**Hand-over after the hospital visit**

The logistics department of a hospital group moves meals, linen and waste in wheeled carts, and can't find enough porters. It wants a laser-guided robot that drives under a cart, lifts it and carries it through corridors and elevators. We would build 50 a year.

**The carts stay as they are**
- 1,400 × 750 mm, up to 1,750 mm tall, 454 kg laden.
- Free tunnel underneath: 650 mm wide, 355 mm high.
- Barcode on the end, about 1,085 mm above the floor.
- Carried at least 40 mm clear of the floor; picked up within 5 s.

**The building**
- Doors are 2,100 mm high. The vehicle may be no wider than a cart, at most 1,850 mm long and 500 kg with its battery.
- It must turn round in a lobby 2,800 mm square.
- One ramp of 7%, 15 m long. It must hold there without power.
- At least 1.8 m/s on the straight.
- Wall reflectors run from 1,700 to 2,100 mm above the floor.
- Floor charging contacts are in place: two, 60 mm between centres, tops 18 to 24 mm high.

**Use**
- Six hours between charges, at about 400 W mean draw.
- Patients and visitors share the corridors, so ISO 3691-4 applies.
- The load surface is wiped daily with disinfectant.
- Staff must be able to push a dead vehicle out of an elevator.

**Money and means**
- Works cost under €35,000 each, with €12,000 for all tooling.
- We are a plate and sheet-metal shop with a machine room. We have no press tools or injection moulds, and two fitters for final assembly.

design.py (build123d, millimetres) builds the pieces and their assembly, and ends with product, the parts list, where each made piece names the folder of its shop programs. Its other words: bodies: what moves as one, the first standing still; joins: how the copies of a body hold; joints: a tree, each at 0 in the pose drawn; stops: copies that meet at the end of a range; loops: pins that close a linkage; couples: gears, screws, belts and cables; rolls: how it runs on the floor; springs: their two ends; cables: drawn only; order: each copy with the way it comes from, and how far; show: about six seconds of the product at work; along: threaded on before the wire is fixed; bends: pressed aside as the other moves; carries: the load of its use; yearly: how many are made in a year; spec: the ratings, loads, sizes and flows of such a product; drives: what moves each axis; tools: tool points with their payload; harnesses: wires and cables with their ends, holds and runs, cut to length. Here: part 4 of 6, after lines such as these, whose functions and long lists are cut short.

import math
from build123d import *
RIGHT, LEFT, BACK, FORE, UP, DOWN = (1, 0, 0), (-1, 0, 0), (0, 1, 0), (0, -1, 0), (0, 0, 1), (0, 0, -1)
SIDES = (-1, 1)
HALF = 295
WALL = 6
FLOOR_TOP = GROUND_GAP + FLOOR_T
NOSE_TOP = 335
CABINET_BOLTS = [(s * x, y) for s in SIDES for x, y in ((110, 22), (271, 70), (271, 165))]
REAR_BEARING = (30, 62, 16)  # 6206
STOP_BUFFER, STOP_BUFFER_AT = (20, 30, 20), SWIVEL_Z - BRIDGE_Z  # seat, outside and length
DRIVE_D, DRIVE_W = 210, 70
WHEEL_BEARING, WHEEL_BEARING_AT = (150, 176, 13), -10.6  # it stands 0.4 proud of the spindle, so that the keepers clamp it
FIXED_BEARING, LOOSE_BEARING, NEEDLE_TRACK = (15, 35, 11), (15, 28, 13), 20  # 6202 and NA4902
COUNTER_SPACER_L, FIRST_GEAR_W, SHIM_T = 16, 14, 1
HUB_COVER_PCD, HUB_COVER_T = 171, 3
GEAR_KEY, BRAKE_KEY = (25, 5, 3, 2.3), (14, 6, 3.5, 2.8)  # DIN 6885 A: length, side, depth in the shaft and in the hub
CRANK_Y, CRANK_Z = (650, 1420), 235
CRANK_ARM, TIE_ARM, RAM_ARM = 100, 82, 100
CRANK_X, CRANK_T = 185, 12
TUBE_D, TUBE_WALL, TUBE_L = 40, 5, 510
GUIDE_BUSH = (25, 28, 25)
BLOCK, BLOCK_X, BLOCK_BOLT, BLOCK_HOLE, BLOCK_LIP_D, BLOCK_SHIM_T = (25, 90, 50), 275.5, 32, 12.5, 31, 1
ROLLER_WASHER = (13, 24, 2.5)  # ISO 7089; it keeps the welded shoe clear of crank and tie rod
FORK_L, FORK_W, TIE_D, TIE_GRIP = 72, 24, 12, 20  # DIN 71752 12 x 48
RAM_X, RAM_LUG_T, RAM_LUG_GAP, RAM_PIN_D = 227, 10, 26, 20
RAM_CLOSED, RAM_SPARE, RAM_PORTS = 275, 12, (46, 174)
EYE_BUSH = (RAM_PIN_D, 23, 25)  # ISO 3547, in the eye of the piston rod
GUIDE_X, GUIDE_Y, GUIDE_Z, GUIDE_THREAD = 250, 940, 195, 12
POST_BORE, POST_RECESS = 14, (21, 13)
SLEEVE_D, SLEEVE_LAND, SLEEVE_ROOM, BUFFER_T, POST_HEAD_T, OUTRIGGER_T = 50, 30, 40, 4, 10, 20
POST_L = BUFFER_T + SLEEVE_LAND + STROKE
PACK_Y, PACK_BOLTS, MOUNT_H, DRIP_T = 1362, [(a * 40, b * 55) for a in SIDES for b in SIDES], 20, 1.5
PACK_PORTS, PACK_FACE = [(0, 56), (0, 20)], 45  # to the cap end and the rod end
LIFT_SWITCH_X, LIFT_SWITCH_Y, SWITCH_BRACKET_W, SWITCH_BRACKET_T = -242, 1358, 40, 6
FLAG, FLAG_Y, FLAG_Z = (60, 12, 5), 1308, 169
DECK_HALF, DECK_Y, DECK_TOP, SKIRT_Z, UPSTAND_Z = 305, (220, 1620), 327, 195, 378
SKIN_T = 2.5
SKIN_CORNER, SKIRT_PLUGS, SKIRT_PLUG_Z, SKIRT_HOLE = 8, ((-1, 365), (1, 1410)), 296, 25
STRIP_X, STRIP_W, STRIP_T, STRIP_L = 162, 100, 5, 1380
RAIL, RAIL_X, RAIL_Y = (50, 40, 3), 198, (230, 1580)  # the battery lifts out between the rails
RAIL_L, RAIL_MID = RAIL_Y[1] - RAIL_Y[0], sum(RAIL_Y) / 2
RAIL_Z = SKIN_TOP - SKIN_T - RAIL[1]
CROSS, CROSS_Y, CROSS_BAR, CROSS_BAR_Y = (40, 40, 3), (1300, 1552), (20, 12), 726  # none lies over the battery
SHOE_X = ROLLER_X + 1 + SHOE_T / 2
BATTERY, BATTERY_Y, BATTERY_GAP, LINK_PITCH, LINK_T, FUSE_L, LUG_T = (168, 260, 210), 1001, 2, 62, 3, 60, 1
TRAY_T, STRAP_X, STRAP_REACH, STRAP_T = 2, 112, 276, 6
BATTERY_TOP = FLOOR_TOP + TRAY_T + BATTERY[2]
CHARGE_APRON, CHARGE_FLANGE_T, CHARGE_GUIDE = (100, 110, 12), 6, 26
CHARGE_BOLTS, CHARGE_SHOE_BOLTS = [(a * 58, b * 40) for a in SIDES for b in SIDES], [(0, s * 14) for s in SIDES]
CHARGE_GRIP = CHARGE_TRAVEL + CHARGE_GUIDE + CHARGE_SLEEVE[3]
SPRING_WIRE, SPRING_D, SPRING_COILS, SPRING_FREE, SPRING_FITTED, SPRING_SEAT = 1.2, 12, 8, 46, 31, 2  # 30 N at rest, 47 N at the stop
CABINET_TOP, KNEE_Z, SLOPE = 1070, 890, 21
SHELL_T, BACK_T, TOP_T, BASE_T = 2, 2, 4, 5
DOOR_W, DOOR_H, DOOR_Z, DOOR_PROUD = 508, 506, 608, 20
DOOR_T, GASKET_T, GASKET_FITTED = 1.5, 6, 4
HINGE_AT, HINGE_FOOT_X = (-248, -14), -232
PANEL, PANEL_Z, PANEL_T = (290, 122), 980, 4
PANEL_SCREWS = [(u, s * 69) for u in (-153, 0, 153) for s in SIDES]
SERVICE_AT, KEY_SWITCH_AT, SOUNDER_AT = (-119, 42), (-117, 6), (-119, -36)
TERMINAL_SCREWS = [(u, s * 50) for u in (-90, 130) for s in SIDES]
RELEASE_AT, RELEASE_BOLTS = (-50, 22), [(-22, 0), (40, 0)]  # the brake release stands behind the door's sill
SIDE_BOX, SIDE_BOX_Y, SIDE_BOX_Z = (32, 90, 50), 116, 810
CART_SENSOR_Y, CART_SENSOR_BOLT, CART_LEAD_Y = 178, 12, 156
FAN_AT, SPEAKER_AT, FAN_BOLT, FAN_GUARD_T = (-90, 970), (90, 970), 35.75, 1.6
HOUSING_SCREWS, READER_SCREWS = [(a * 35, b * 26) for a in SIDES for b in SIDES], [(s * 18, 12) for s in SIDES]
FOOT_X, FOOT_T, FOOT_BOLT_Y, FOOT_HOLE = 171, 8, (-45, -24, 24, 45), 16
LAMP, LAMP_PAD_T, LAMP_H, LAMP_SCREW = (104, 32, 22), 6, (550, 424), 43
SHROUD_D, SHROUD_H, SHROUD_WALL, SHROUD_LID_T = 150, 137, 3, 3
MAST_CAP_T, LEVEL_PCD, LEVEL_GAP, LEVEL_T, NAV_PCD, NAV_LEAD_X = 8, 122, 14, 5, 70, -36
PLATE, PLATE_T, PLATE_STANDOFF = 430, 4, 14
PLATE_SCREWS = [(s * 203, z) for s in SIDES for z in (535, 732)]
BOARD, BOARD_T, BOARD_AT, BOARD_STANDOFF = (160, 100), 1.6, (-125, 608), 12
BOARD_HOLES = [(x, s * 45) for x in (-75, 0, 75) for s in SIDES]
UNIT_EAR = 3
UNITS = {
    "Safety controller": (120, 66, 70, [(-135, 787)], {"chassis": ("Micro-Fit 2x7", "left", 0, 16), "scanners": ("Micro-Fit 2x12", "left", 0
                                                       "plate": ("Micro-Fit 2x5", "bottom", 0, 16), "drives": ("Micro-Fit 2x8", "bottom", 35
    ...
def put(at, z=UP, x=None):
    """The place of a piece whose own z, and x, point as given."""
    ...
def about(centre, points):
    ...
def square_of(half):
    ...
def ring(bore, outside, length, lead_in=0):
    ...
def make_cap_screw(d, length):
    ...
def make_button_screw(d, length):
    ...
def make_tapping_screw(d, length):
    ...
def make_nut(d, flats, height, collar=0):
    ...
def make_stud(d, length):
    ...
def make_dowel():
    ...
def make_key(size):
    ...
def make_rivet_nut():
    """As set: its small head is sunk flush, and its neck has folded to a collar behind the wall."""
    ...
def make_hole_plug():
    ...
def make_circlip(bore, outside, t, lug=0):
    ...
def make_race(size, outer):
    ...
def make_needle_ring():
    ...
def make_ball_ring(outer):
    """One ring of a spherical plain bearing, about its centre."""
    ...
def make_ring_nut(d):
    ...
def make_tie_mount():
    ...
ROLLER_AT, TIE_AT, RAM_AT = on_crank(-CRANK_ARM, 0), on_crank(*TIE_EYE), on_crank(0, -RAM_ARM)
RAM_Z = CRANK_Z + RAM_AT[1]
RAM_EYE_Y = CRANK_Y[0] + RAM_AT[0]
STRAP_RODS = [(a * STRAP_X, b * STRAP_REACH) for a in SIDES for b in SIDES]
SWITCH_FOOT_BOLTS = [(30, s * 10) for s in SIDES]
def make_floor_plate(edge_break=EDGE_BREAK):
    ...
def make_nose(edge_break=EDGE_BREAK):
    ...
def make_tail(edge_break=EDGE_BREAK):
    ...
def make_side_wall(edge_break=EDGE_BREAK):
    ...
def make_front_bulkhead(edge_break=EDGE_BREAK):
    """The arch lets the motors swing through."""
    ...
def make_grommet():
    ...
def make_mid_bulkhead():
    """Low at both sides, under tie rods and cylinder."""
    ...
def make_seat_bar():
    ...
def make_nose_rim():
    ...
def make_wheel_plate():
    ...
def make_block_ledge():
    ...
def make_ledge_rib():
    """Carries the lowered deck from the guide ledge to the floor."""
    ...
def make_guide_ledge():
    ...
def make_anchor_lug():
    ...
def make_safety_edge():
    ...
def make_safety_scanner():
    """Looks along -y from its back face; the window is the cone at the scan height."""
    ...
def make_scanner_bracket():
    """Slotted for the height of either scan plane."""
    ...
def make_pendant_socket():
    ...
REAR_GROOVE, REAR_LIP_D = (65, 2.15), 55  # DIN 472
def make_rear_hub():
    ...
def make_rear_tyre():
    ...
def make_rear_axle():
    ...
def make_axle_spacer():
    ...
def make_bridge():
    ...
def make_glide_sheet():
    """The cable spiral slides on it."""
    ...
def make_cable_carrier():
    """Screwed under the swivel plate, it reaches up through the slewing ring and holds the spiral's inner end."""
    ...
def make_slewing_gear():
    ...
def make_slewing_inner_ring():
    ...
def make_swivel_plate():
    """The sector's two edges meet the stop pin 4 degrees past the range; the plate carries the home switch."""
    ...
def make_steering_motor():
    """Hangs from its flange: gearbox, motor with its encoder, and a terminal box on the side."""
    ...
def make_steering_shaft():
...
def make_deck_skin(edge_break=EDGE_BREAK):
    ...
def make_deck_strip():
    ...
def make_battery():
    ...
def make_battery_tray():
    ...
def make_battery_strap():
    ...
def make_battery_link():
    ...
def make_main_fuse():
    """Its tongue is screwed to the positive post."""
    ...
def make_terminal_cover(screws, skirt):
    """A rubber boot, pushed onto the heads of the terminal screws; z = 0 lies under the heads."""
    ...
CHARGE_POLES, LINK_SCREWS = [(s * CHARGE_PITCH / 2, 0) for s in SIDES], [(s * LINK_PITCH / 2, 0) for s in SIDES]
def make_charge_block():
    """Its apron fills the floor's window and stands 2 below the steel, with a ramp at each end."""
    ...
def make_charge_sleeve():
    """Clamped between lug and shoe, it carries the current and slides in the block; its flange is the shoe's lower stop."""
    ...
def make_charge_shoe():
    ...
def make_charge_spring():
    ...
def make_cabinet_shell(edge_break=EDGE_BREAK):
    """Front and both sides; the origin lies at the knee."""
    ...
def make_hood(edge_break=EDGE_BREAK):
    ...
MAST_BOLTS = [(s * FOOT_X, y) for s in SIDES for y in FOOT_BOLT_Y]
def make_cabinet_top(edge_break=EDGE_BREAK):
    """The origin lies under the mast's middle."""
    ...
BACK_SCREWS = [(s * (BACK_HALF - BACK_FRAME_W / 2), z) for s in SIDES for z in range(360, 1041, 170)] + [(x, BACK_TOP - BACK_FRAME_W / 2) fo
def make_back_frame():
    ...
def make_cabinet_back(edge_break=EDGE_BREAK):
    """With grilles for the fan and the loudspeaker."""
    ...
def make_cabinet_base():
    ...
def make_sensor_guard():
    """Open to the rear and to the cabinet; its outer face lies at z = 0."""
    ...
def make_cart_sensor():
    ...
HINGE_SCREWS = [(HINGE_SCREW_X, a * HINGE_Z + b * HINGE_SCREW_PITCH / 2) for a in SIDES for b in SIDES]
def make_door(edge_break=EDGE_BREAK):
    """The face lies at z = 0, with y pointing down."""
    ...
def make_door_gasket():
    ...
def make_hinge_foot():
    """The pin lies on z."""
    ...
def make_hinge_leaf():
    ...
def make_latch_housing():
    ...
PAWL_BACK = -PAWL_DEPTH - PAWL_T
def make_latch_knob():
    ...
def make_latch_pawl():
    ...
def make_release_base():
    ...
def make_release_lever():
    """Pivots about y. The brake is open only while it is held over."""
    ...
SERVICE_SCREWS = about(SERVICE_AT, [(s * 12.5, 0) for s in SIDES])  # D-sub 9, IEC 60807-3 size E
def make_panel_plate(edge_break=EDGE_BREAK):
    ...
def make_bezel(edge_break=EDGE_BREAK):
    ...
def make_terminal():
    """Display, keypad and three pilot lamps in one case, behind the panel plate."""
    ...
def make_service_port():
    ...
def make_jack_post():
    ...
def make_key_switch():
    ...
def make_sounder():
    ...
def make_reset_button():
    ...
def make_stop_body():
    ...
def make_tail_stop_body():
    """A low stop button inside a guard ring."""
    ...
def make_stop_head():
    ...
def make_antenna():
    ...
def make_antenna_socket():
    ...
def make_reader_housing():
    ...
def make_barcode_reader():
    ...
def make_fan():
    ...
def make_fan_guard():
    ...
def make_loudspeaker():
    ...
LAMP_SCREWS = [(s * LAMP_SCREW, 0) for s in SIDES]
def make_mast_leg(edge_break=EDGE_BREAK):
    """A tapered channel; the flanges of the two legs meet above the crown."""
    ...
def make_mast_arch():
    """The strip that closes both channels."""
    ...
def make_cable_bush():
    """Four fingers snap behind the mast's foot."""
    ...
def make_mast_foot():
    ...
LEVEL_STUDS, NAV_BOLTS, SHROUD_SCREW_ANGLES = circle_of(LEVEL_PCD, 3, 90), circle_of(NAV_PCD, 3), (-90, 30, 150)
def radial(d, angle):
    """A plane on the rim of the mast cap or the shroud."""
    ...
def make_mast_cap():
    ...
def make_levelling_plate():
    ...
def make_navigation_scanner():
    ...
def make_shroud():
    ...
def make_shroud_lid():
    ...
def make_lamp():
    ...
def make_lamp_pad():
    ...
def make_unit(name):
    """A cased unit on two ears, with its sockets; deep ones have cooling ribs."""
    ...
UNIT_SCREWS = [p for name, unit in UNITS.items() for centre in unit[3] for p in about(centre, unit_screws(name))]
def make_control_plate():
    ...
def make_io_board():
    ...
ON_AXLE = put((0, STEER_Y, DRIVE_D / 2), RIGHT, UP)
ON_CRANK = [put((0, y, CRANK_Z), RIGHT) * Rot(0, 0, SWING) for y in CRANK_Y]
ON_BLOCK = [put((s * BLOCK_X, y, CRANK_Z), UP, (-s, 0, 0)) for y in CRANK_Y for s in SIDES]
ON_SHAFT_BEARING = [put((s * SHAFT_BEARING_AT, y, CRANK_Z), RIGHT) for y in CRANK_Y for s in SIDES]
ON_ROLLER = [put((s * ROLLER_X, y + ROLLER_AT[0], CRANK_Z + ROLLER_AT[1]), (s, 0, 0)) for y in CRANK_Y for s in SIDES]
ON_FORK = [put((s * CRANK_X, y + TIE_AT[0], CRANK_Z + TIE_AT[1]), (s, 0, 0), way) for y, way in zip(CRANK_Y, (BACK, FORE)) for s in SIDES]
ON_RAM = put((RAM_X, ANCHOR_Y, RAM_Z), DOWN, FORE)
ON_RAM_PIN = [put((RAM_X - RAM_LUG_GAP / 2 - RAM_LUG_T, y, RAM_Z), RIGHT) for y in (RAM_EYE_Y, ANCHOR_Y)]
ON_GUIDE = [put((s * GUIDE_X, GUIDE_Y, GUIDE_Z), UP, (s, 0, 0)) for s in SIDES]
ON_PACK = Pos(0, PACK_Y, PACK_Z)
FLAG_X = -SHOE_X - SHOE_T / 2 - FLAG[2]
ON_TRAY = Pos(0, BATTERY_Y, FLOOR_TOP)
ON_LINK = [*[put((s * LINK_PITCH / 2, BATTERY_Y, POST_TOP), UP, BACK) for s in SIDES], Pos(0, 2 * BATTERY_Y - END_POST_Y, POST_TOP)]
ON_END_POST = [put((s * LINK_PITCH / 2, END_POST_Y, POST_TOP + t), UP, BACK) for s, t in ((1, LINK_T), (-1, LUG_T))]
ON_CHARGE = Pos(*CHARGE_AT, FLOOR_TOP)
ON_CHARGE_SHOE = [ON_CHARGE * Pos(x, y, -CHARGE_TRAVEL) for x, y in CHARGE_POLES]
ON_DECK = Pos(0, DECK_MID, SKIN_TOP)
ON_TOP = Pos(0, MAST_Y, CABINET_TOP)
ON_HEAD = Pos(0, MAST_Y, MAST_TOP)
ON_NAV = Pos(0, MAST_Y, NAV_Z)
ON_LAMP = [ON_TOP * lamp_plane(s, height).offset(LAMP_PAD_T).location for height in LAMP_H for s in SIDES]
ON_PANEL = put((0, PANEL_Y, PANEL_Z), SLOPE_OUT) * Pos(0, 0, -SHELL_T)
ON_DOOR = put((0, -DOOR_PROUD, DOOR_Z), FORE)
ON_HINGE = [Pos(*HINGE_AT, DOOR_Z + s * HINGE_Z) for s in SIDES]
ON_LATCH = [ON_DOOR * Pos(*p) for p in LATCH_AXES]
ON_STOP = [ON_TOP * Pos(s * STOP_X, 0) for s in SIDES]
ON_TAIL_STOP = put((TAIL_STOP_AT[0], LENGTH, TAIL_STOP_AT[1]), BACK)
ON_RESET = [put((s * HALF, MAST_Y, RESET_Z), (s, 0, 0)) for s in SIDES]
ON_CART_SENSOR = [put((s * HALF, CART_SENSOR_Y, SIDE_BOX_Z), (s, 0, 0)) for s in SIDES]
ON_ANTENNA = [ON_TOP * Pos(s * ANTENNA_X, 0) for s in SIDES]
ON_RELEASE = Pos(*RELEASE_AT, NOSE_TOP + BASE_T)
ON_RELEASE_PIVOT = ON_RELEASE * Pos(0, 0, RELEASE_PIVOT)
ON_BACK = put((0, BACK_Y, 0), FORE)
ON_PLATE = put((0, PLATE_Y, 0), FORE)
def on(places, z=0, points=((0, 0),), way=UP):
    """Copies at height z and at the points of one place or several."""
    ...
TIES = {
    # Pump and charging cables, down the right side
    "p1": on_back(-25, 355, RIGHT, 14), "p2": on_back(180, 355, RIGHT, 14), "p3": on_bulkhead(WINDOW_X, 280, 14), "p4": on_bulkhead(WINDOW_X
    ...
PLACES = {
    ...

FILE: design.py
    "Hub cover screw": on(ON_AXLE, DRIVE_W / 2 + HUB_COVER_T, HUB_COVER_BOLTS),
    "Cross tube": on(ON_CRANK, -TUBE_L / 2),
    "Journal": [put((s * TUBE_L / 2, y, CRANK_Z), (s, 0, 0)) for y in CRANK_Y for s in SIDES],
    "Bell crank": [place * Pos(0, 0, s * CRANK_X) for place in ON_CRANK for s in SIDES],
    "Ram lever": [ON_CRANK[0] * Pos(0, 0, RAM_X + s * (RAM_LUG_GAP + RAM_LUG_T) / 2) for s in SIDES],
    "Bearing block": ON_BLOCK,
    "Shaft bearing inner ring": ON_SHAFT_BEARING,
    "Shaft bearing outer ring": ON_SHAFT_BEARING,
    "Block shim": on(ON_BLOCK, -BLOCK[2] / 2 - BLOCK_SHIM_T),
    "Block washer": on(ON_BLOCK, BLOCK[2] / 2, [(0, s * BLOCK_BOLT) for s in SIDES]),
    "Block screw": on(ON_BLOCK, BLOCK[2] / 2 + 2, [(0, s * BLOCK_BOLT) for s in SIDES]),
    "Roller stud": ON_ROLLER,
    "Lift roller": ON_ROLLER,
    "Roller washer": on(ON_ROLLER, way=DOWN),
    "Roller nut": on(ON_ROLLER, -ROLLER_WASHER[2] - CRANK_T, way=DOWN),
    "Crank bush": on(ON_FORK, -CRANK_T / 2),
    "Tie fork": ON_FORK,
    "Tie rod": [place * put((FORK_L - TIE_GRIP, 0, 0), RIGHT) for place in ON_FORK[:2]],
    "Tie nut": [place * put((FORK_L, 0, 0), RIGHT) for place in ON_FORK],
    "Tie pin": on(ON_FORK, -FORK_W / 2),
    "Tie circlip": on(ON_FORK, TIE_PIN[1] - FORK_W / 2),
    "Cylinder barrel": [ON_RAM],
    "Cylinder rod": [ON_RAM * Pos(RAM_SPARE, 0)],
    "Eye bush": [put((RAM_X - EYE_BUSH[2] / 2, RAM_EYE_Y, RAM_Z), RIGHT)],
    "Ram pin": ON_RAM_PIN,
    "Ram circlip": on(ON_RAM_PIN, RAM_PIN[1]),
    "Hose elbow": [ON_RAM * Pos(x, 0, 35) * Rot(0, 0, 140) for x in RAM_PORTS] + [ON_PACK * put((x, -PACK_FACE, z), FORE) for x, z in PACK_PORTS],
    "Drip tray": [Pos(0, PACK_Y, FLOOR_TOP)],
    "Pack mount": on(ON_PACK, -MOUNT_H, PACK_BOLTS),
    "Hydraulic power pack": [ON_PACK],
    "Pack screw": on(ON_PACK, 4, PACK_BOLTS),
    "Guide post": ON_GUIDE,
    "Post screw": on(ON_GUIDE, POST_L + POST_HEAD_T - POST_RECESS[1]),
    "Down stop": ON_GUIDE,
    "Switch bracket": [Pos(LIFT_SWITCH_X, LIFT_SWITCH_Y, FLOOR_TOP)],
    "Switch bracket screw": on(Pos(LIFT_SWITCH_X, LIFT_SWITCH_Y, FLOOR_TOP), SWITCH_BRACKET_T, SWITCH_FOOT_BOLTS),
    "Deck rail": [Pos(s * RAIL_X, RAIL_MID, RAIL_Z + RAIL[1] / 2) for s in SIDES],
    "Cross member": [Pos(0, y, RAIL_Z + CROSS[1] / 2) for y in CROSS_Y],
    "Cross bar": [Pos(0, CROSS_BAR_Y, RAIL_Z + RAIL[1] - CROSS_BAR[1] / 2)],
    "Roller shoe": [put((s * SHOE_X, y - CRANK_ARM, CRANK_Z + ROLLER_AT[1]), RIGHT) for y in CRANK_Y for s in SIDES],
    "Switch flag": [put((FLAG_X, FLAG_Y, FLAG_Z), RIGHT)],
    "Outrigger": on(ON_GUIDE, RAIL_Z - GUIDE_Z),
    "Guide sleeve": on(ON_GUIDE, BUFFER_T),
    "Guide bush": on(ON_GUIDE, BUFFER_T + 2),
    "Deck skin": [ON_DECK],
    "Rivet nut": on(ON_DECK, -SKIN_T, DECK_SCREWS),
    "Deck screw": on(ON_DECK, 0, DECK_SCREWS),
    "Skirt plug": [put((s * DECK_HALF, y, SKIRT_PLUG_Z), (s, 0, 0)) for s, y in SKIRT_PLUGS],
    "Deck strip": [ON_DECK * put((s * STRIP_X, 0, 0), UP, (s, 0, 0)) for s in SIDES],
    "Battery tray": [ON_TRAY],
    "Strap rod": on(ON_TRAY, 231, STRAP_RODS),
    "Tray nut": on(ON_TRAY, TRAY_T, STRAP_RODS),
    "Battery": [ON_TRAY * put((a * (BATTERY[0] + BATTERY_GAP) / 2, b * (BATTERY[1] + BATTERY_GAP) / 2, TRAY_T), UP, (-a, 0, 0)) for a in SIDES for b in SIDES],
    "Battery strap": [Pos(s * STRAP_X, BATTERY_Y, BATTERY_TOP) for s in SIDES],
    "Strap nut": on(ON_TRAY, BATTERY_TOP + STRAP_T - FLOOR_TOP, STRAP_RODS),
    "Battery link": ON_LINK,
    "Main fuse": on(ON_END_POST[0], -LINK_T),
    "Battery screw": on(ON_LINK, LINK_T, LINK_SCREWS) + ON_END_POST,
    "Link cover": on(ON_LINK, LINK_T),
    "Post cover": ON_END_POST,
    "Charge block": [ON_CHARGE],
    "Charge shoe": ON_CHARGE_SHOE,
    "Charge screw": [place * Pos(*at, CHARGE_GRIP + t) for place in ON_CHARGE_SHOE for at, t in zip(CHARGE_SHOE_BOLTS, (LUG_T, 0))],
    "Charge sleeve": on(ON_CHARGE_SHOE, 0, CHARGE_SHOE_BOLTS),
    "Charge spring": on(ON_CHARGE_SHOE, -SPRING_SEAT),
    "Charge block spacer": on(ON_CHARGE, 0, CHARGE_BOLTS),
    "Charge block washer": on(ON_CHARGE, CHARGE_FLANGE_T, CHARGE_BOLTS),
    "Charge block screw": on(ON_CHARGE, CHARGE_FLANGE_T + 1.6, CHARGE_BOLTS),
    "Cabinet shell": [Pos(0, 0, KNEE_Z)],
    "Hood": [Pos(0, 0, KNEE_Z)],
    "Cabinet top": [ON_TOP],
    "Cabinet back": on(ON_BACK, -BACK_T),
    "Back frame": [ON_BACK],
    "Back screw": on(ON_BACK, -BACK_T, BACK_SCREWS, DOWN),
    "Cabinet base": [Pos(0, 0, NOSE_TOP)],
    "Cabinet screw": on(Pos(0, 0, NOSE_TOP), BASE_T, CABINET_BOLTS),
    "Sensor guard": [put((s * (HALF + SIDE_BOX[0]), SIDE_BOX_Y, SIDE_BOX_Z), (-s, 0, 0)) for s in SIDES],
    "Cart sensor": ON_CART_SENSOR,
    "Cart sensor screw": on(ON_CART_SENSOR, -SHELL_T, [(0, s * CART_SENSOR_BOLT) for s in SIDES], DOWN),
    "Door": on(ON_DOOR, way=DOWN),
    "Door gasket": on(ON_DOOR, -DOOR_PROUD),
    "Hinge foot": ON_HINGE,
    "Hinge leaf": ON_HINGE,
    "Hinge foot screw": [place * put((HINGE_FOOT_X - HINGE_AT[0], SHELL_T - HINGE_AT[1], s * 7), BACK) for place in ON_HINGE for s in SIDES],
    "Door screw": on(ON_DOOR, 0, HINGE_SCREWS),
    "Latch housing": ON_LATCH,
    "Latch knob": ON_LATCH,
    "Latch pawl": ON_LATCH,
    "Pawl washer": on(ON_LATCH, PAWL_BACK, way=DOWN),
    "Pawl screw": on(ON_LATCH, PAWL_BACK - 0.8, way=DOWN),
    "Release base": [ON_RELEASE],
    "Brake release lever": [ON_RELEASE_PIVOT],
    "Release screw": on(ON_RELEASE, 4, RELEASE_BOLTS),
    "Panel plate": [ON_PANEL],
    "Bezel": [ON_PANEL],
    "Panel screw": on(ON_PANEL, SHELL_T, PANEL_SCREWS),
    "Operator terminal": on(ON_PANEL, -PANEL_T),
    "Terminal screw": on(ON_PANEL, -PANEL_T - 3, TERMINAL_SCREWS, DOWN),
    "Service port": on(ON_PANEL, 0, [SERVICE_AT]),
    "Jack post": on(ON_PANEL, 1, SERVICE_SCREWS),
    "Key switch": on(ON_PANEL, 0, [KEY_SWITCH_AT]),
    "Sounder": on(ON_PANEL, 0, [SOUNDER_AT]),
    "Reset button": ON_RESET,
    "Emergency stop body": ON_STOP,
    "Tail stop body": [ON_TAIL_STOP],
    "Emergency stop head": on(ON_STOP, 39) + on(ON_TAIL_STOP, 26),
    "Ring nut": on(ON_STOP, -TOP_T, way=DOWN) + on(ON_TAIL_STOP, -WALL, way=DOWN) + on(ON_RESET, -SHELL_T, way=DOWN) + on(ON_PANEL, -PANEL_T, [KEY_SWITCH_AT, SOUNDER_AT], DOWN) + on(ON_LATCH, -DOOR_T, way=DOWN),
    "Antenna socket": ON_ANTENNA,
    "Antenna nut": on(ON_ANTENNA, -TOP_T, way=DOWN),
    "Antenna": ON_ANTENNA,
    "Reader housing": [ON_TOP],
    "Housing screw": on(ON_TOP, -TOP_T, HOUSING_SCREWS, DOWN),
    "Barcode reader": [ON_TOP],
    "Reader screw": on(ON_TOP, -TOP_T, READER_SCREWS, DOWN),
    "Fan": on(ON_BACK, 0, [FAN_AT]),
    "Fan guard": on(ON_BACK, 25, [FAN_AT]),
    "Guard screw": on(ON_BACK, 25 + FAN_GUARD_T, about(FAN_AT, square_of(FAN_BOLT))),
    "Loudspeaker": on(ON_BACK, 0, [SPEAKER_AT]),
    "Grille screw": on(ON_BACK, -BACK_T, about(FAN_AT, square_of(FAN_BOLT)) + about(SPEAKER_AT, square_of(FAN_BOLT)), DOWN),
    "Mast leg": [ON_TOP * Rot(0, 0, a) for a in (180, 0)],
    "Mast arch": [ON_TOP],
    "Mast foot": [ON_TOP * Rot(0, 0, a) * Pos(FOOT_X, 0) for a in (180, 0)],
    "Mast cap": [ON_HEAD],
    "Cable bush": on(ON_TOP, 0, [(s * FOOT_X, 0) for s in SIDES]),
    "Mast screw": on(ON_TOP, -TOP_T, MAST_BOLTS, DOWN),
    "Lamp pad": on(ON_LAMP, -LAMP_PAD_T),
    "Amber lamp": ON_LAMP[:2],
    "Red lamp": ON_LAMP[2:],
    "Lamp screw": on(ON_LAMP, 6, LAMP_SCREWS),
    "Levelling stud": on(ON_HEAD, 35, LEVEL_STUDS),
    "Levelling nut": on(ON_HEAD, MAST_CAP_T, LEVEL_STUDS) + on(ON_NAV, -LEVEL_T, LEVEL_STUDS, DOWN) + on(ON_NAV, 0, LEVEL_STUDS),
    "Levelling plate": on(ON_NAV, -LEVEL_T),
    "Navigation scanner": [ON_NAV],
    "Navigation screw": on(ON_NAV, -LEVEL_T, NAV_BOLTS, DOWN),
    "Shroud": [ON_HEAD],
    "Shroud lid": on(ON_HEAD, SHROUD_H - SHROUD_LID_T),
    "Shroud screw": [ON_HEAD * radial(SHROUD_D, a).location for a in SHROUD_SCREW_ANGLES],
    "Plate standoff": on(ON_BACK, -BACK_T, PLATE_SCREWS),
    "Control plate": on(ON_PLATE, 0, [(0, DOOR_Z)]),
    "Plate screw": on(ON_PLATE, 0, PLATE_SCREWS),
    "Board standoff": on(ON_PLATE, -PLATE_T, about(BOARD_AT, BOARD_HOLES)),
    "IO board": on(ON_PLATE, BOARD_STANDOFF - PLATE_T, [BOARD_AT]),
    "Board screw": on(ON_PLATE, BOARD_STANDOFF - PLATE_T + BOARD_T, about(BOARD_AT, BOARD_HOLES)),
    "Safety controller": on(ON_PLATE, 0, UNITS["Safety controller"][3]),
    "Vehicle computer": on(ON_PLATE, 0, UNITS["Vehicle computer"][3]),
    "Radio modem": on(ON_PLATE, 0, UNITS["Radio modem"][3]),

    "Converter": on(ON_PLATE, 0, UNITS["Converter"][3]),
    "Steering drive": on(ON_PLATE, 0, UNITS["Steering drive"][3]),
    "Traction drive": on(ON_PLATE, 0, UNITS["Traction drive"][3]),
    "Contactor": on(ON_PLATE, 0, UNITS["Contactor"][3]),
    "Fuse block": on(ON_PLATE, 0, UNITS["Fuse block"][3]),
    "Precharge resistor": on(ON_PLATE, 0, UNITS["Precharge resistor"][3]),
    "Unit screw": on(ON_PLATE, UNIT_EAR, UNIT_SCREWS),
    "Tie mount": [put(at, normal, along) for _, at, normal, along, _ in TIES.values()],
}

if __name__ == "__main__":
    floor_plate = make_floor_plate()
    nose = make_nose()
    tail = make_tail()
    side_wall = make_side_wall()
    front_bulkhead = make_front_bulkhead()
    mid_bulkhead = make_mid_bulkhead()
    seat_bar = make_seat_bar()
    nose_rim = make_nose_rim()
    wheel_plate = make_wheel_plate()
    block_ledge = make_block_ledge()
    guide_ledge = make_guide_ledge()
    ledge_rib = make_ledge_rib()
    anchor_lug = make_anchor_lug()
    grommet = make_grommet()
    safety_edge = make_safety_edge()
    scanner_bracket = make_scanner_bracket()
    safety_scanner = make_safety_scanner()
    scanner_screw = make_button_screw(6, 12)
    scanner_foot_screw = make_cap_screw(8, 12)
    pendant_socket = make_pendant_socket()
    pendant_nut = make_ring_nut(32)
    rear_hub = make_rear_hub()
    rear_tyre = make_rear_tyre()
    rear_bearing_inner_ring = make_race(REAR_BEARING, False)
    rear_bearing_outer_ring = make_race(REAR_BEARING, True)
    axle_spacer = make_axle_spacer()
    rear_circlip = make_circlip(55, REAR_GROOVE[0], 2)
    rear_axle = make_rear_axle()
    axle_washer = ring(21, 37, 3)
    axle_nut = make_nut(20, 30, 18, 6)
    bridge = make_bridge()
    bridge_washer = ring(10.5, 20, 2)
    bridge_screw = make_cap_screw(10, 40)
    slewing_ring_gear = make_slewing_gear()
    slewing_inner_ring = make_slewing_inner_ring()
    slewing_outer_screw = make_cap_screw(8, 25)
    slewing_inner_screw = make_cap_screw(8, 30)
    swivel_plate = make_swivel_plate()
    steering_gear_motor = make_steering_motor()
    steering_motor_shaft = make_steering_shaft()
    steering_motor_screw = make_cap_screw(5, 20)
    steering_pinion = make_steering_pinion()
    gear_key = make_key(GEAR_KEY)
    gear_circlip = make_circlip(COUNTER_GROOVE[0], 18.4, 1, 3.6)
    stop_pin = make_stop_pin()
    stop_buffer = ring(STOP_BUFFER[0] - 1, *STOP_BUFFER[1:])
    proximity_switch = make_proximity_switch()
    switch_nut = make_nut(12, 17, 4)
    cable_clamp = make_cable_clamp()
    clamp_screw = make_button_screw(5, 12)
    cable_carrier = make_cable_carrier()
    glide_sheet = make_glide_sheet()
    glide_screw = make_button_screw(5, 12)
    gear_case = make_gear_case()
    case_screw = make_cap_screw(10, 25)
    wheel_spindle = make_wheel_spindle()
    spindle_screw = make_cap_screw(10, 40)
    dowel = make_dowel()
    motor_plate = make_motor_plate()
    motor_plate_screw = make_cap_screw(6, 25)
    traction_motor_stator = make_traction_stator()
    traction_motor_rotor = make_traction_rotor()
    motor_screw = make_cap_screw(6, 16)
    brake_key = make_key(BRAKE_KEY)
    brake_body = make_brake_body()
    brake_disc = make_brake_disc()
    brake_yoke = make_brake_yoke()
    brake_screw = make_cap_screw(5, 45)
    encoder_housing = make_encoder_housing()
    encoder_disc = make_encoder_disc()
    encoder_screw = make_cap_screw(3, 8)
    countershaft = make_countershaft()
    first_gear = make_first_gear()
    counter_spacer = make_counter_spacer()
    gear_shim = ring(FIXED_BEARING[0] + 0.1, 21, SHIM_T)
    fixed_bearing_inner_ring = make_race(FIXED_BEARING, False)
    fixed_bearing_outer_ring = make_race(FIXED_BEARING, True)
    loose_bearing_inner_ring = ring(LOOSE_BEARING[0], NEEDLE_TRACK, LOOSE_BEARING[2], 0.3)
    loose_bearing_outer_ring = make_needle_ring()
    needle_washer = ring(5.3, 15, 1)
    needle_screw = make_button_screw(5, 10)
    drive_hub = make_drive_hub()
    drive_rim = make_drive_rim()
    rim_screw = make_button_screw(5, 16)
    drive_tyre = make_drive_tyre()
    wheel_bearing_inner_ring = make_race(WHEEL_BEARING, False)
    wheel_bearing_outer_ring = make_race(WHEEL_BEARING, True)
    hub_snap_ring = make_circlip(170, SNAP_GROOVE[0], 2.5)
    wheel_seal = make_wheel_seal()
    bearing_keeper = make_bearing_keeper()
    keeper_screw = make_cap_screw(6, 16)
    hub_cover = make_hub_cover()
    hub_cover_screw = make_button_screw(5, 12)
    cross_tube = make_cross_tube()
    journal = make_journal()
    bell_crank = make_bell_crank()
    ram_lever = make_ram_lever()
    bearing_block = make_bearing_block()
    shaft_bearing_inner_ring = make_ball_ring(False)
    shaft_bearing_outer_ring = make_ball_ring(True)
    block_shim = make_block_shim()
    block_washer = ring(10.5, 20, 2)
    block_screw = make_cap_screw(10, 65)
    roller_stud = make_roller_stud()
    lift_roller = make_roller()
    roller_washer = ring(*ROLLER_WASHER)
    roller_nut = make_nut(12, 18, 6)
    crank_bush = ring(TIE_D, TIE_D + 2, CRANK_T)
    tie_fork = make_fork()
    tie_rod = make_tie_rod()
    tie_nut = make_nut(12, 18, 6)
    tie_pin = make_tie_pin()
    tie_circlip = make_circlip(TIE_PIN[2], 14.8, 1, 3.3)
    cylinder_barrel = make_cylinder_barrel()
    cylinder_rod = make_cylinder_rod()
    eye_bush = ring(*EYE_BUSH)
    ram_pin = make_ram_pin()
    ram_circlip = make_circlip(RAM_PIN[2], 23.2, 1.2, 4)
    hose_elbow = make_hose_elbow()
    drip_tray = make_drip_tray()
    pack_mount = make_pack_mount()
    hydraulic_power_pack = make_power_pack()
    pack_screw = make_cap_screw(6, 10)
    guide_post = make_guide_post()
    post_screw = make_cap_screw(12, 120)
    down_stop = make_down_stop()
    switch_bracket = make_switch_bracket()
    switch_bracket_screw = make_button_screw(6, 16)
    deck_rail = make_deck_rail()
    cross_member = make_cross_member()
    cross_bar = make_cross_bar()
    roller_shoe = make_roller_shoe()
    switch_flag = make_switch_flag()
    outrigger = make_outrigger()
    guide_sleeve = make_guide_sleeve()
    guide_bush = ring(*GUIDE_BUSH)
    deck_skin = make_deck_skin()
    rivet_nut = make_rivet_nut()
    deck_screw = make_button_screw(5, 12)
    skirt_plug = make_hole_plug()
    deck_strip = make_deck_strip()
    battery_tray = make_battery_tray()
    strap_rod = make_stud(8, 240)
    tray_nut = make_nut(8, 13, 6.8)
    battery = make_battery()
    battery_strap = make_battery_strap()
    strap_nut = make_nut(8, 13, 6.8, 2.4)
    battery_link = make_battery_link()
    main_fuse = make_main_fuse()
    battery_screw = make_cap_screw(6, 10)
    link_cover = make_terminal_cover(LINK_SCREWS, LINK_T + 2.5)
    post_cover = make_terminal_cover([(0, 0)], LUG_T + 2.5)
    charge_block = make_charge_block()
    charge_shoe = make_charge_shoe()
    charge_screw = make_cap_screw(6, 45)
    charge_sleeve = make_charge_sleeve()
    charge_spring = make_charge_spring()
    charge_block_spacer = ring(6.6, 10, CHARGE_FLANGE_T)
    charge_block_washer = ring(6.4, 12, 1.6)
    charge_block_screw = make_cap_screw(6, 16)
    cabinet_shell = make_cabinet_shell()
    hood = make_hood()
    cabinet_top = make_cabinet_top()
    cabinet_back = make_cabinet_back()
    back_frame = make_back_frame()
    back_screw = make_button_screw(5, 8)
    cabinet_base = make_cabinet_base()
    cabinet_screw = make_cap_screw(8, 16)
    sensor_guard = make_sensor_guard()
    cart_sensor = make_cart_sensor()
    cart_sensor_screw = make_cap_screw(3, 8)
    door = make_door()
    door_gasket = make_door_gasket()
    hinge_foot = make_hinge_foot()
    hinge_leaf = make_hinge_leaf()
    hinge_foot_screw = make_button_screw(4, 8)
    door_screw = make_button_screw(4, 8)
    latch_housing = make_latch_housing()
    latch_knob = make_latch_knob()
    latch_pawl = make_latch_pawl()
    pawl_washer = ring(4.3, 9, 0.8)
    pawl_screw = make_button_screw(4, 8)
    release_base = make_release_base()
    brake_release_lever = make_release_lever()
    release_screw = make_button_screw(4, 8)
    panel_plate = make_panel_plate()
    bezel = make_bezel()
    panel_screw = make_button_screw(4, 8)
    operator_terminal = make_terminal()
    terminal_screw = make_cap_screw(3, 6)
    service_port = make_service_port()
    jack_post = make_jack_post()
    key_switch = make_key_switch()
    sounder = make_sounder()
    reset_button = make_reset_button()
    emergency_stop_body = make_stop_body()
    tail_stop_body = make_tail_stop_body()
    emergency_stop_head = make_stop_head()
    ring_nut = make_ring_nut(22)
    antenna_socket = make_antenna_socket()
    antenna_nut = make_ring_nut(10)
    antenna = make_antenna()
    reader_housing = make_reader_housing()
    housing_screw = make_tapping_screw(3.5, 13)
    barcode_reader = make_barcode_reader()
    reader_screw = make_button_screw(4, 10)
    fan = make_fan()
    fan_guard = make_fan_guard()
    guard_screw = make_button_screw(4, 8)
    loudspeaker = make_loudspeaker()
    grille_screw = make_button_screw(4, 8)
    mast_leg = make_mast_leg()
    mast_arch = make_mast_arch()
    mast_foot = make_mast_foot()
    mast_cap = make_mast_cap()
    cable_bush = make_cable_bush()
    mast_screw = make_cap_screw(8, 12)
    lamp_pad = make_lamp_pad()
    amber_lamp = make_lamp()
    red_lamp = make_lamp()
    lamp_screw = make_tapping_screw(3.5, 19)
    levelling_stud = make_stud(5, 35)
    levelling_nut = make_nut(5, 8, 4.7)
    levelling_plate = make_levelling_plate()
    navigation_scanner = make_navigation_scanner()
    navigation_screw = make_button_screw(5, 12)
    shroud = make_shroud()
    shroud_lid = make_shroud_lid()
    shroud_screw = make_button_screw(4, 10)
    plate_standoff = ring(6, 8.7, PLATE_STANDOFF)
    control_plate = make_control_plate()
    plate_screw = make_button_screw(6, 12)
    board_standoff = ring(3, 4.2, BOARD_STANDOFF)
    io_board = make_io_board()
    board_screw = make_cap_screw(3, 6)
    safety_controller = make_unit("Safety controller")
    vehicle_computer = make_unit("Vehicle computer")
    radio_modem = make_unit("Radio modem")
    converter = make_unit("Converter")
    steering_drive = make_unit("Steering drive")
    traction_drive = make_unit("Traction drive")
    contactor = make_unit("Contactor")
    fuse_block = make_unit("Fuse block")
    precharge_resistor = make_unit("Precharge resistor")
    unit_screw = make_button_screw(4, 8)
    tie_mount = make_tie_mount()

    assembly = Compound(children=[
        *[place * floor_plate for place in PLACES["Floor plate"]],  # Floor plate
        *[place * nose for place in PLACES["Nose"]],  # Nose
        *[place * tail for place in PLACES["Tail"]],  # Tail
        *[place * side_wall for place in PLACES["Side wall"]],  # Side wall
        *[place * front_bulkhead for place in PLACES["Front bulkhead"]],  # Front bulkhead
        *[place * mid_bulkhead for place in PLACES["Mid bulkhead"]],  # Mid bulkhead
        *[place * seat_bar for place in PLACES["Seat bar"]],  # Seat bar
        *[place * nose_rim for place in PLACES["Nose rim"]],  # Nose rim
        *[place * wheel_plate for place in PLACES["Wheel plate"]],  # Wheel plate
        *[place * block_ledge for place in PLACES["Block ledge"]],  # Block ledge
        *[place * guide_ledge for place in PLACES["Guide ledge"]],  # Guide ledge
        *[place * ledge_rib for place in PLACES["Ledge rib"]],  # Ledge rib
        *[place * anchor_lug for place in PLACES["Anchor lug"]],  # Anchor lug
        *[place * grommet for place in PLACES["Grommet"]],  # Grommet
        *[place * safety_edge for place in PLACES["Safety edge"]],  # Safety edge
        *[place * scanner_bracket for place in PLACES["Scanner bracket"]],  # Scanner bracket
        *[place * safety_scanner for place in PLACES["Safety scanner"]],  # Safety scanner
        *[place * scanner_screw for place in PLACES["Scanner screw"]],  # Scanner screw
        *[place * scanner_foot_screw for place in PLACES["Scanner foot screw"]],  # Scanner foot screw
        *[place * pendant_socket for place in PLACES["Pendant socket"]],  # Pendant socket
        *[place * pendant_nut for place in PLACES["Pendant nut"]],  # Pendant nut
        *[place * rear_hub for place in PLACES["Rear hub"]],  # Rear hub
        *[place * rear_tyre for place in PLACES["Rear tyre"]],  # Rear tyre
        *[place * rear_bearing_inner_ring for place in PLACES["Rear bearing inner ring"]],  # Rear bearing inner ring
        *[place * rear_bearing_outer_ring for place in PLACES["Rear bearing outer ring"]],  # Rear bearing outer ring
        *[place * axle_spacer for place in PLACES["Axle spacer"]],  # Axle spacer
        *[place * rear_circlip for place in PLACES["Rear circlip"]],  # Rear circlip
        *[place * rear_axle for place in PLACES["Rear axle"]],  # Rear axle
        *[place * axle_washer for place in PLACES["Axle washer"]],  # Axle washer
        *[place * axle_nut for place in PLACES["Axle nut"]],  # Axle nut
        *[place * bridge for place in PLACES["Bridge"]],  # Bridge
        *[place * bridge_washer for place in PLACES["Bridge washer"]],  # Bridge washer
        *[place * bridge_screw for place in PLACES["Bridge screw"]],  # Bridge screw
        *[place * slewing_ring_gear for place in PLACES["Slewing ring gear"]],  # Slewing ring gear
        *[place * slewing_inner_ring for place in PLACES["Slewing inner ring"]],  # Slewing inner ring
        *[place * slewing_outer_screw for place in PLACES["Slewing outer screw"]],  # Slewing outer screw
        *[place * slewing_inner_screw for place in PLACES["Slewing inner screw"]],  # Slewing inner screw
        *[place * swivel_plate for place in PLACES["Swivel plate"]],  # Swivel plate
        *[place * steering_gear_motor for place in PLACES["Steering gear motor"]],  # Steering gear motor
        *[place * steering_motor_shaft for place in PLACES["Steering motor shaft"]],  # Steering motor shaft
        *[place * steering_motor_screw for place in PLACES["Steering motor screw"]],  # Steering motor screw
        *[place * steering_pinion for place in PLACES["Steering pinion"]],  # Steering pinion
        *[place * gear_key for place in PLACES["Gear key"]],  # Gear key
        *[place * gear_circlip for place in PLACES["Gear circlip"]],  # Gear circlip
        *[place * stop_pin for place in PLACES["Stop pin"]],  # Stop pin
        *[place * stop_buffer for place in PLACES["Stop buffer"]],  # Stop buffer
        *[place * proximity_switch for place in PLACES["Proximity switch"]],  # Proximity switch
        *[place * switch_nut for place in PLACES["Switch nut"]],  # Switch nut
        *[place * cable_clamp for place in PLACES["Cable clamp"]],  # Cable clamp
        *[place * clamp_screw for place in PLACES["Clamp screw"]],  # Clamp screw
        *[place * cable_carrier for place in PLACES["Cable carrier"]],  # Cable carrier
        *[place * glide_sheet for place in PLACES["Glide sheet"]],  # Glide sheet
        *[place * glide_screw for place in PLACES["Glide screw"]],  # Glide screw
        *[place * gear_case for place in PLACES["Gear case"]],  # Gear case
        *[place * case_screw for place in PLACES["Case screw"]],  # Case screw
        *[place * wheel_spindle for place in PLACES["Wheel spindle"]],  # Wheel spindle
        *[place * spindle_screw for place in PLACES["Spindle screw"]],  # Spindle screw
        *[place * dowel for place in PLACES["Dowel"]],  # Dowel
        *[place * motor_plate for place in PLACES["Motor plate"]],  # Motor plate
        *[place * motor_plate_screw for place in PLACES["Motor plate screw"]],  # Motor plate screw
        *[place * traction_motor_stator for place in PLACES["Traction motor stator"]],  # Traction motor stator
        *[place * traction_motor_rotor for place in PLACES["Traction motor rotor"]],  # Traction motor rotor
        *[place * motor_screw for place in PLACES["Motor screw"]],  # Motor screw
        *[place * brake_key for place in PLACES["Brake key"]],  # Brake key
        *[place * brake_body for place in PLACES["Brake body"]],  # Brake body
        *[place * brake_disc for place in PLACES["Brake disc"]],  # Brake disc
        *[place * brake_yoke for place in PLACES["Brake yoke"]],  # Brake yoke
        *[place * brake_screw for place in PLACES["Brake screw"]],  # Brake screw
        *[place * encoder_housing for place in PLACES["Encoder housing"]],  # Encoder housing
        *[place * encoder_disc for place in PLACES["Encoder disc"]],  # Encoder disc
        *[place * encoder_screw for place in PLACES["Encoder screw"]],  # Encoder screw
        *[place * countershaft for place in PLACES["Countershaft"]],  # Countershaft
        *[place * first_gear for place in PLACES["First gear"]],  # First gear
        *[place * counter_spacer for place in PLACES["Counter spacer"]],  # Counter spacer
        *[place * gear_shim for place in PLACES["Gear shim"]],  # Gear shim
        *[place * fixed_bearing_inner_ring for place in PLACES["Fixed bearing inner ring"]],  # Fixed bearing inner ring
        *[place * fixed_bearing_outer_ring for place in PLACES["Fixed bearing outer ring"]],  # Fixed bearing outer ring
        *[place * loose_bearing_inner_ring for place in PLACES["Loose bearing inner ring"]],  # Loose bearing inner ring
        *[place * loose_bearing_outer_ring for place in PLACES["Loose bearing outer ring"]],  # Loose bearing outer ring
        *[place * needle_washer for place in PLACES["Needle washer"]],  # Needle washer
        *[place * needle_screw for place in PLACES["Needle screw"]],  # Needle screw
        *[place * drive_hub for place in PLACES["Drive hub"]],  # Drive hub
        *[place * drive_rim for place in PLACES["Drive rim"]],  # Drive rim
        *[place * rim_screw for place in PLACES["Rim screw"]],  # Rim screw
        *[place * drive_tyre for place in PLACES["Drive tyre"]],  # Drive tyre
        *[place * wheel_bearing_inner_ring for place in PLACES["Wheel bearing inner ring"]],  # Wheel bearing inner ring
        *[place * wheel_bearing_outer_ring for place in PLACES["Wheel bearing outer ring"]],  # Wheel bearing outer ring
        *[place * hub_snap_ring for place in PLACES["Hub snap ring"]],  # Hub snap ring
        *[place * wheel_seal for place in PLACES["Wheel seal"]],  # Wheel seal
        *[place * bearing_keeper for place in PLACES["Bearing keeper"]],  # Bearing keeper
        *[place * keeper_screw for place in PLACES["Keeper screw"]],  # Keeper screw
        *[place * hub_cover for place in PLACES["Hub cover"]],  # Hub cover
        *[place * hub_cover_screw for place in PLACES["Hub cover screw"]],  # Hub cover screw
        *[place * cross_tube for place in PLACES["Cross tube"]],  # Cross tube
        *[place * journal for place in PLACES["Journal"]],  # Journal
        *[place * bell_crank for place in PLACES["Bell crank"]],  # Bell crank
        *[place * ram_lever for place in PLACES["Ram lever"]],  # Ram lever
        *[place * bearing_block for place in PLACES["Bearing block"]],  # Bearing block
        *[place * shaft_bearing_inner_ring for place in PLACES["Shaft bearing inner ring"]],  # Shaft bearing inner ring
        *[place * shaft_bearing_outer_ring for place in PLACES["Shaft bearing outer ring"]],  # Shaft bearing outer ring
        *[place * block_shim for place in PLACES["Block shim"]],  # Block shim
        *[place * block_washer for place in PLACES["Block washer"]],  # Block washer
        *[place * block_screw for place in PLACES["Block screw"]],  # Block screw
        *[place * roller_stud for place in PLACES["Roller stud"]],  # Roller stud
        *[place * lift_roller for place in PLACES["Lift roller"]],  # Lift roller
        *[place * roller_washer for place in PLACES["Roller washer"]],  # Roller washer
        *[place * roller_nut for place in PLACES["Roller nut"]],  # Roller nut
        *[place * crank_bush for place in PLACES["Crank bush"]],  # Crank bush
        *[place * tie_fork for place in PLACES["Tie fork"]],  # Tie fork
        *[place * tie_rod for place in PLACES["Tie rod"]],  # Tie rod
        *[place * tie_nut for place in PLACES["Tie nut"]],  # Tie nut
        *[place * tie_pin for place in PLACES["Tie pin"]],  # Tie pin
        *[place * tie_circlip for place in PLACES["Tie circlip"]],  # Tie circlip
        *[place * cylinder_barrel for place in PLACES["Cylinder barrel"]],  # Cylinder barrel
        *[place * cylinder_rod for place in PLACES["Cylinder rod"]],  # Cylinder rod
        *[place * eye_bush for place in PLACES["Eye bush"]],  # Eye bush
        *[place * ram_pin for place in PLACES["Ram pin"]],  # Ram pin
        *[place * ram_circlip for place in PLACES["Ram circlip"]],  # Ram circlip
        *[place * hose_elbow for place in PLACES["Hose elbow"]],  # Hose elbow
        *[place * drip_tray for place in PLACES["Drip tray"]],  # Drip tray
        *[place * pack_mount for place in PLACES["Pack mount"]],  # Pack mount
        *[place * hydraulic_power_pack for place in PLACES["Hydraulic power pack"]],  # Hydraulic power pack
        *[place * pack_screw for place in PLACES["Pack screw"]],  # Pack screw
        *[place * guide_post for place in PLACES["Guide post"]],  # Guide post
        *[place * post_screw for place in PLACES["Post screw"]],  # Post screw
        *[place * down_stop for place in PLACES["Down stop"]],  # Down stop
        *[place * switch_bracket for place in PLACES["Switch bracket"]],  # Switch bracket
        *[place * switch_bracket_screw for place in PLACES["Switch bracket screw"]],  # Switch bracket screw
        *[place * deck_rail for place in PLACES["Deck rail"]],  # Deck rail
        *[place * cross_member for place in PLACES["Cross member"]],  # Cross member
        *[place * cross_bar for place in PLACES["Cross bar"]],  # Cross bar
        *[place * roller_shoe for place in PLACES["Roller shoe"]],  # Roller shoe
        *[place * switch_flag for place in PLACES["Switch flag"]],  # Switch flag
        *[place * outrigger for place in PLACES["Outrigger"]],  # Outrigger
        *[place * guide_sleeve for place in PLACES["Guide sleeve"]],  # Guide sleeve
        *[place * guide_bush for place in PLACES["Guide bush"]],  # Guide bush
        *[place * deck_skin for place in PLACES["Deck skin"]],  # Deck skin
        *[place * rivet_nut for place in PLACES["Rivet nut"]],  # Rivet nut
        *[place * deck_screw for place in PLACES["Deck screw"]],  # Deck screw
        *[place * skirt_plug for place in PLACES["Skirt plug"]],  # Skirt plug
        *[place * deck_strip for place in PLACES["Deck strip"]],  # Deck strip
        *[place * battery_tray for place in PLACES["Battery tray"]],  # Battery tray
        *[place * strap_rod for place in PLACES["Strap rod"]],  # Strap rod
        *[place * tray_nut for place in PLACES["Tray nut"]],  # Tray nut
        *[place * battery for place in PLACES["Battery"]],  # Battery
        *[place * battery_strap for place in PLACES["Battery strap"]],  # Battery strap
        *[place * strap_nut for place in PLACES["Strap nut"]],  # Strap nut
        *[place * battery_link for place in PLACES["Battery link"]],  # Battery link
        *[place * main_fuse for place in PLACES["Main fuse"]],  # Main fuse
        *[place * battery_screw for place in PLACES["Battery screw"]],  # Battery screw
        *[place * link_cover for place in PLACES["Link cover"]],  # Link cover
        *[place * post_cover for place in PLACES["Post cover"]],  # Post cover
        *[place * charge_block for place in PLACES["Charge block"]],  # Charge block
        *[place * charge_shoe for place in PLACES["Charge shoe"]],  # Charge shoe
        *[place * charge_screw for place in PLACES["Charge screw"]],  # Charge screw
        *[place * charge_sleeve for place in PLACES["Charge sleeve"]],  # Charge sleeve
        *[place * charge_spring for place in PLACES["Charge spring"]],  # Charge spring
        *[place * charge_block_spacer for place in PLACES["Charge block spacer"]],  # Charge block spacer
        *[place * charge_block_washer for place in PLACES["Charge block washer"]],  # Charge block washer
        *[place * charge_block_screw for place in PLACES["Charge block screw"]],  # Charge block screw
        *[place * cabinet_shell for place in PLACES["Cabinet shell"]],  # Cabinet shell
        *[place * hood for place in PLACES["Hood"]],  # Hood
        *[place * cabinet_top for place in PLACES["Cabinet top"]],  # Cabinet top
        *[place * cabinet_back for place in PLACES["Cabinet back"]],  # Cabinet back
        *[place * back_frame for place in PLACES["Back frame"]],  # Back frame
        *[place * back_screw for place in PLACES["Back screw"]],  # Back screw
        *[place * cabinet_base for place in PLACES["Cabinet base"]],  # Cabinet base
        *[place * cabinet_screw for place in PLACES["Cabinet screw"]],  # Cabinet screw
        *[place * sensor_guard for place in PLACES["Sensor guard"]],  # Sensor guard
        *[place * cart_sensor for place in PLACES["Cart sensor"]],  # Cart sensor
        *[place * cart_sensor_screw for place in PLACES["Cart sensor screw"]],  # Cart sensor screw
        *[place * door for place in PLACES["Door"]],  # Door
        *[place * door_gasket for place in PLACES["Door gasket"]],  # Door gasket
        *[place * hinge_foot for place in PLACES["Hinge foot"]],  # Hinge foot
        *[place * hinge_leaf for place in PLACES["Hinge leaf"]],  # Hinge leaf
        *[place * hinge_foot_screw for place in PLACES["Hinge foot screw"]],  # Hinge foot screw
        *[place * door_screw for place in PLACES["Door screw"]],  # Door screw
        *[place * latch_housing for place in PLACES["Latch housing"]],  # Latch housing
        *[place * latch_knob for place in PLACES["Latch knob"]],  # Latch knob
        *[place * latch_pawl for place in PLACES["Latch pawl"]],  # Latch pawl
        *[place * pawl_washer for place in PLACES["Pawl washer"]],  # Pawl washer
        *[place * pawl_screw for place in PLACES["Pawl screw"]],  # Pawl screw
        *[place * release_base for place in PLACES["Release base"]],  # Release base
        *[place * brake_release_lever for place in PLACES["Brake release lever"]],  # Brake release lever
        *[place * release_screw for place in PLACES["Release screw"]],  # Release screw
        *[place * panel_plate for place in PLACES["Panel plate"]],  # Panel plate
        *[place * bezel for place in PLACES["Bezel"]],  # Bezel
        *[place * panel_screw for place in PLACES["Panel screw"]],  # Panel screw
        *[place * operator_terminal for place in PLACES["Operator terminal"]],  # Operator terminal
        *[place * terminal_screw for place in PLACES["Terminal screw"]],  # Terminal screw
        *[place * service_port for place in PLACES["Service port"]],  # Service port
        *[place * jack_post for place in PLACES["Jack post"]],  # Jack post
        *[place * key_switch for place in PLACES["Key switch"]],  # Key switch
        *[place * sounder for place in PLACES["Sounder"]],  # Sounder
        *[place * reset_button for place in PLACES["Reset button"]],  # Reset button
        *[place * emergency_stop_body for place in PLACES["Emergency stop body"]],  # Emergency stop body
        *[place * tail_stop_body for place in PLACES["Tail stop body"]],  # Tail stop body
        *[place * emergency_stop_head for place in PLACES["Emergency stop head"]],  # Emergency stop head
        *[place * ring_nut for place in PLACES["Ring nut"]],  # Ring nut
        *[place * antenna_socket for place in PLACES["Antenna socket"]],  # Antenna socket
        *[place * antenna_nut for place in PLACES["Antenna nut"]],  # Antenna nut
        *[place * antenna for place in PLACES["Antenna"]],  # Antenna
        *[place * reader_housing for place in PLACES["Reader housing"]],  # Reader housing
        *[place * housing_screw for place in PLACES["Housing screw"]],  # Housing screw
        *[place * barcode_reader for place in PLACES["Barcode reader"]],  # Barcode reader
        *[place * reader_screw for place in PLACES["Reader screw"]],  # Reader screw
        *[place * fan for place in PLACES["Fan"]],  # Fan
        *[place * fan_guard for place in PLACES["Fan guard"]],  # Fan guard
        *[place * guard_screw for place in PLACES["Guard screw"]],  # Guard screw
        *[place * loudspeaker for place in PLACES["Loudspeaker"]],  # Loudspeaker
        *[place * grille_screw for place in PLACES["Grille screw"]],  # Grille screw
        *[place * mast_leg for place in PLACES["Mast leg"]],  # Mast leg
        *[place * mast_arch for place in PLACES["Mast arch"]],  # Mast arch
        *[place * mast_foot for place in PLACES["Mast foot"]],  # Mast foot
        *[place * mast_cap for place in PLACES["Mast cap"]],  # Mast cap
        *[place * cable_bush for place in PLACES["Cable bush"]],  # Cable bush
        *[place * mast_screw for place in PLACES["Mast screw"]],  # Mast screw
        *[place * lamp_pad for place in PLACES["Lamp pad"]],  # Lamp pad
        *[place * amber_lamp for place in PLACES["Amber lamp"]],  # Amber lamp
        *[place * red_lamp for place in PLACES["Red lamp"]],  # Red lamp
        *[place * lamp_screw for place in PLACES["Lamp screw"]],  # Lamp screw
        *[place * levelling_stud for place in PLACES["Levelling stud"]],  # Levelling stud
        *[place * levelling_nut for place in PLACES["Levelling nut"]],  # Levelling nut
        *[place * levelling_plate for place in PLACES["Levelling plate"]],  # Levelling plate
        *[place * navigation_scanner for place in PLACES["Navigation scanner"]],  # Navigation scanner
        *[place * navigation_screw for place in PLACES["Navigation screw"]],  # Navigation screw
        *[place * shroud for place in PLACES["Shroud"]],  # Shroud
        *[place * shroud_lid for place in PLACES["Shroud lid"]],  # Shroud lid
        *[place * shroud_screw for place in PLACES["Shroud screw"]],  # Shroud screw
        *[place * plate_standoff for place in PLACES["Plate standoff"]],  # Plate standoff
        *[place * control_plate for place in PLACES["Control plate"]],  # Control plate
        *[place * plate_screw for place in PLACES["Plate screw"]],  # Plate screw
        *[place * board_standoff for place in PLACES["Board standoff"]],  # Board standoff
        *[place * io_board for place in PLACES["IO board"]],  # IO board
        *[place * board_screw for place in PLACES["Board screw"]],  # Board screw
        *[place * safety_controller for place in PLACES["Safety controller"]],  # Safety controller
        *[place * vehicle_computer for place in PLACES["Vehicle computer"]],  # Vehicle computer
        *[place * radio_modem for place in PLACES["Radio modem"]],  # Radio modem
        *[place * converter for place in PLACES["Converter"]],  # Converter
        *[place * steering_drive for place in PLACES["Steering drive"]],  # Steering drive
        *[place * traction_drive for place in PLACES["Traction drive"]],  # Traction drive
        *[place * contactor for place in PLACES["Contactor"]],  # Contactor
        *[place * fuse_block for place in PLACES["Fuse block"]],  # Fuse block
        *[place * precharge_resistor for place in PLACES["Precharge resistor"]],  # Precharge resistor
        *[place * unit_screw for place in PLACES["Unit screw"]],  # Unit screw
        *[place * tie_mount for place in PLACES["Tie mount"]],  # Tie mount
    ])
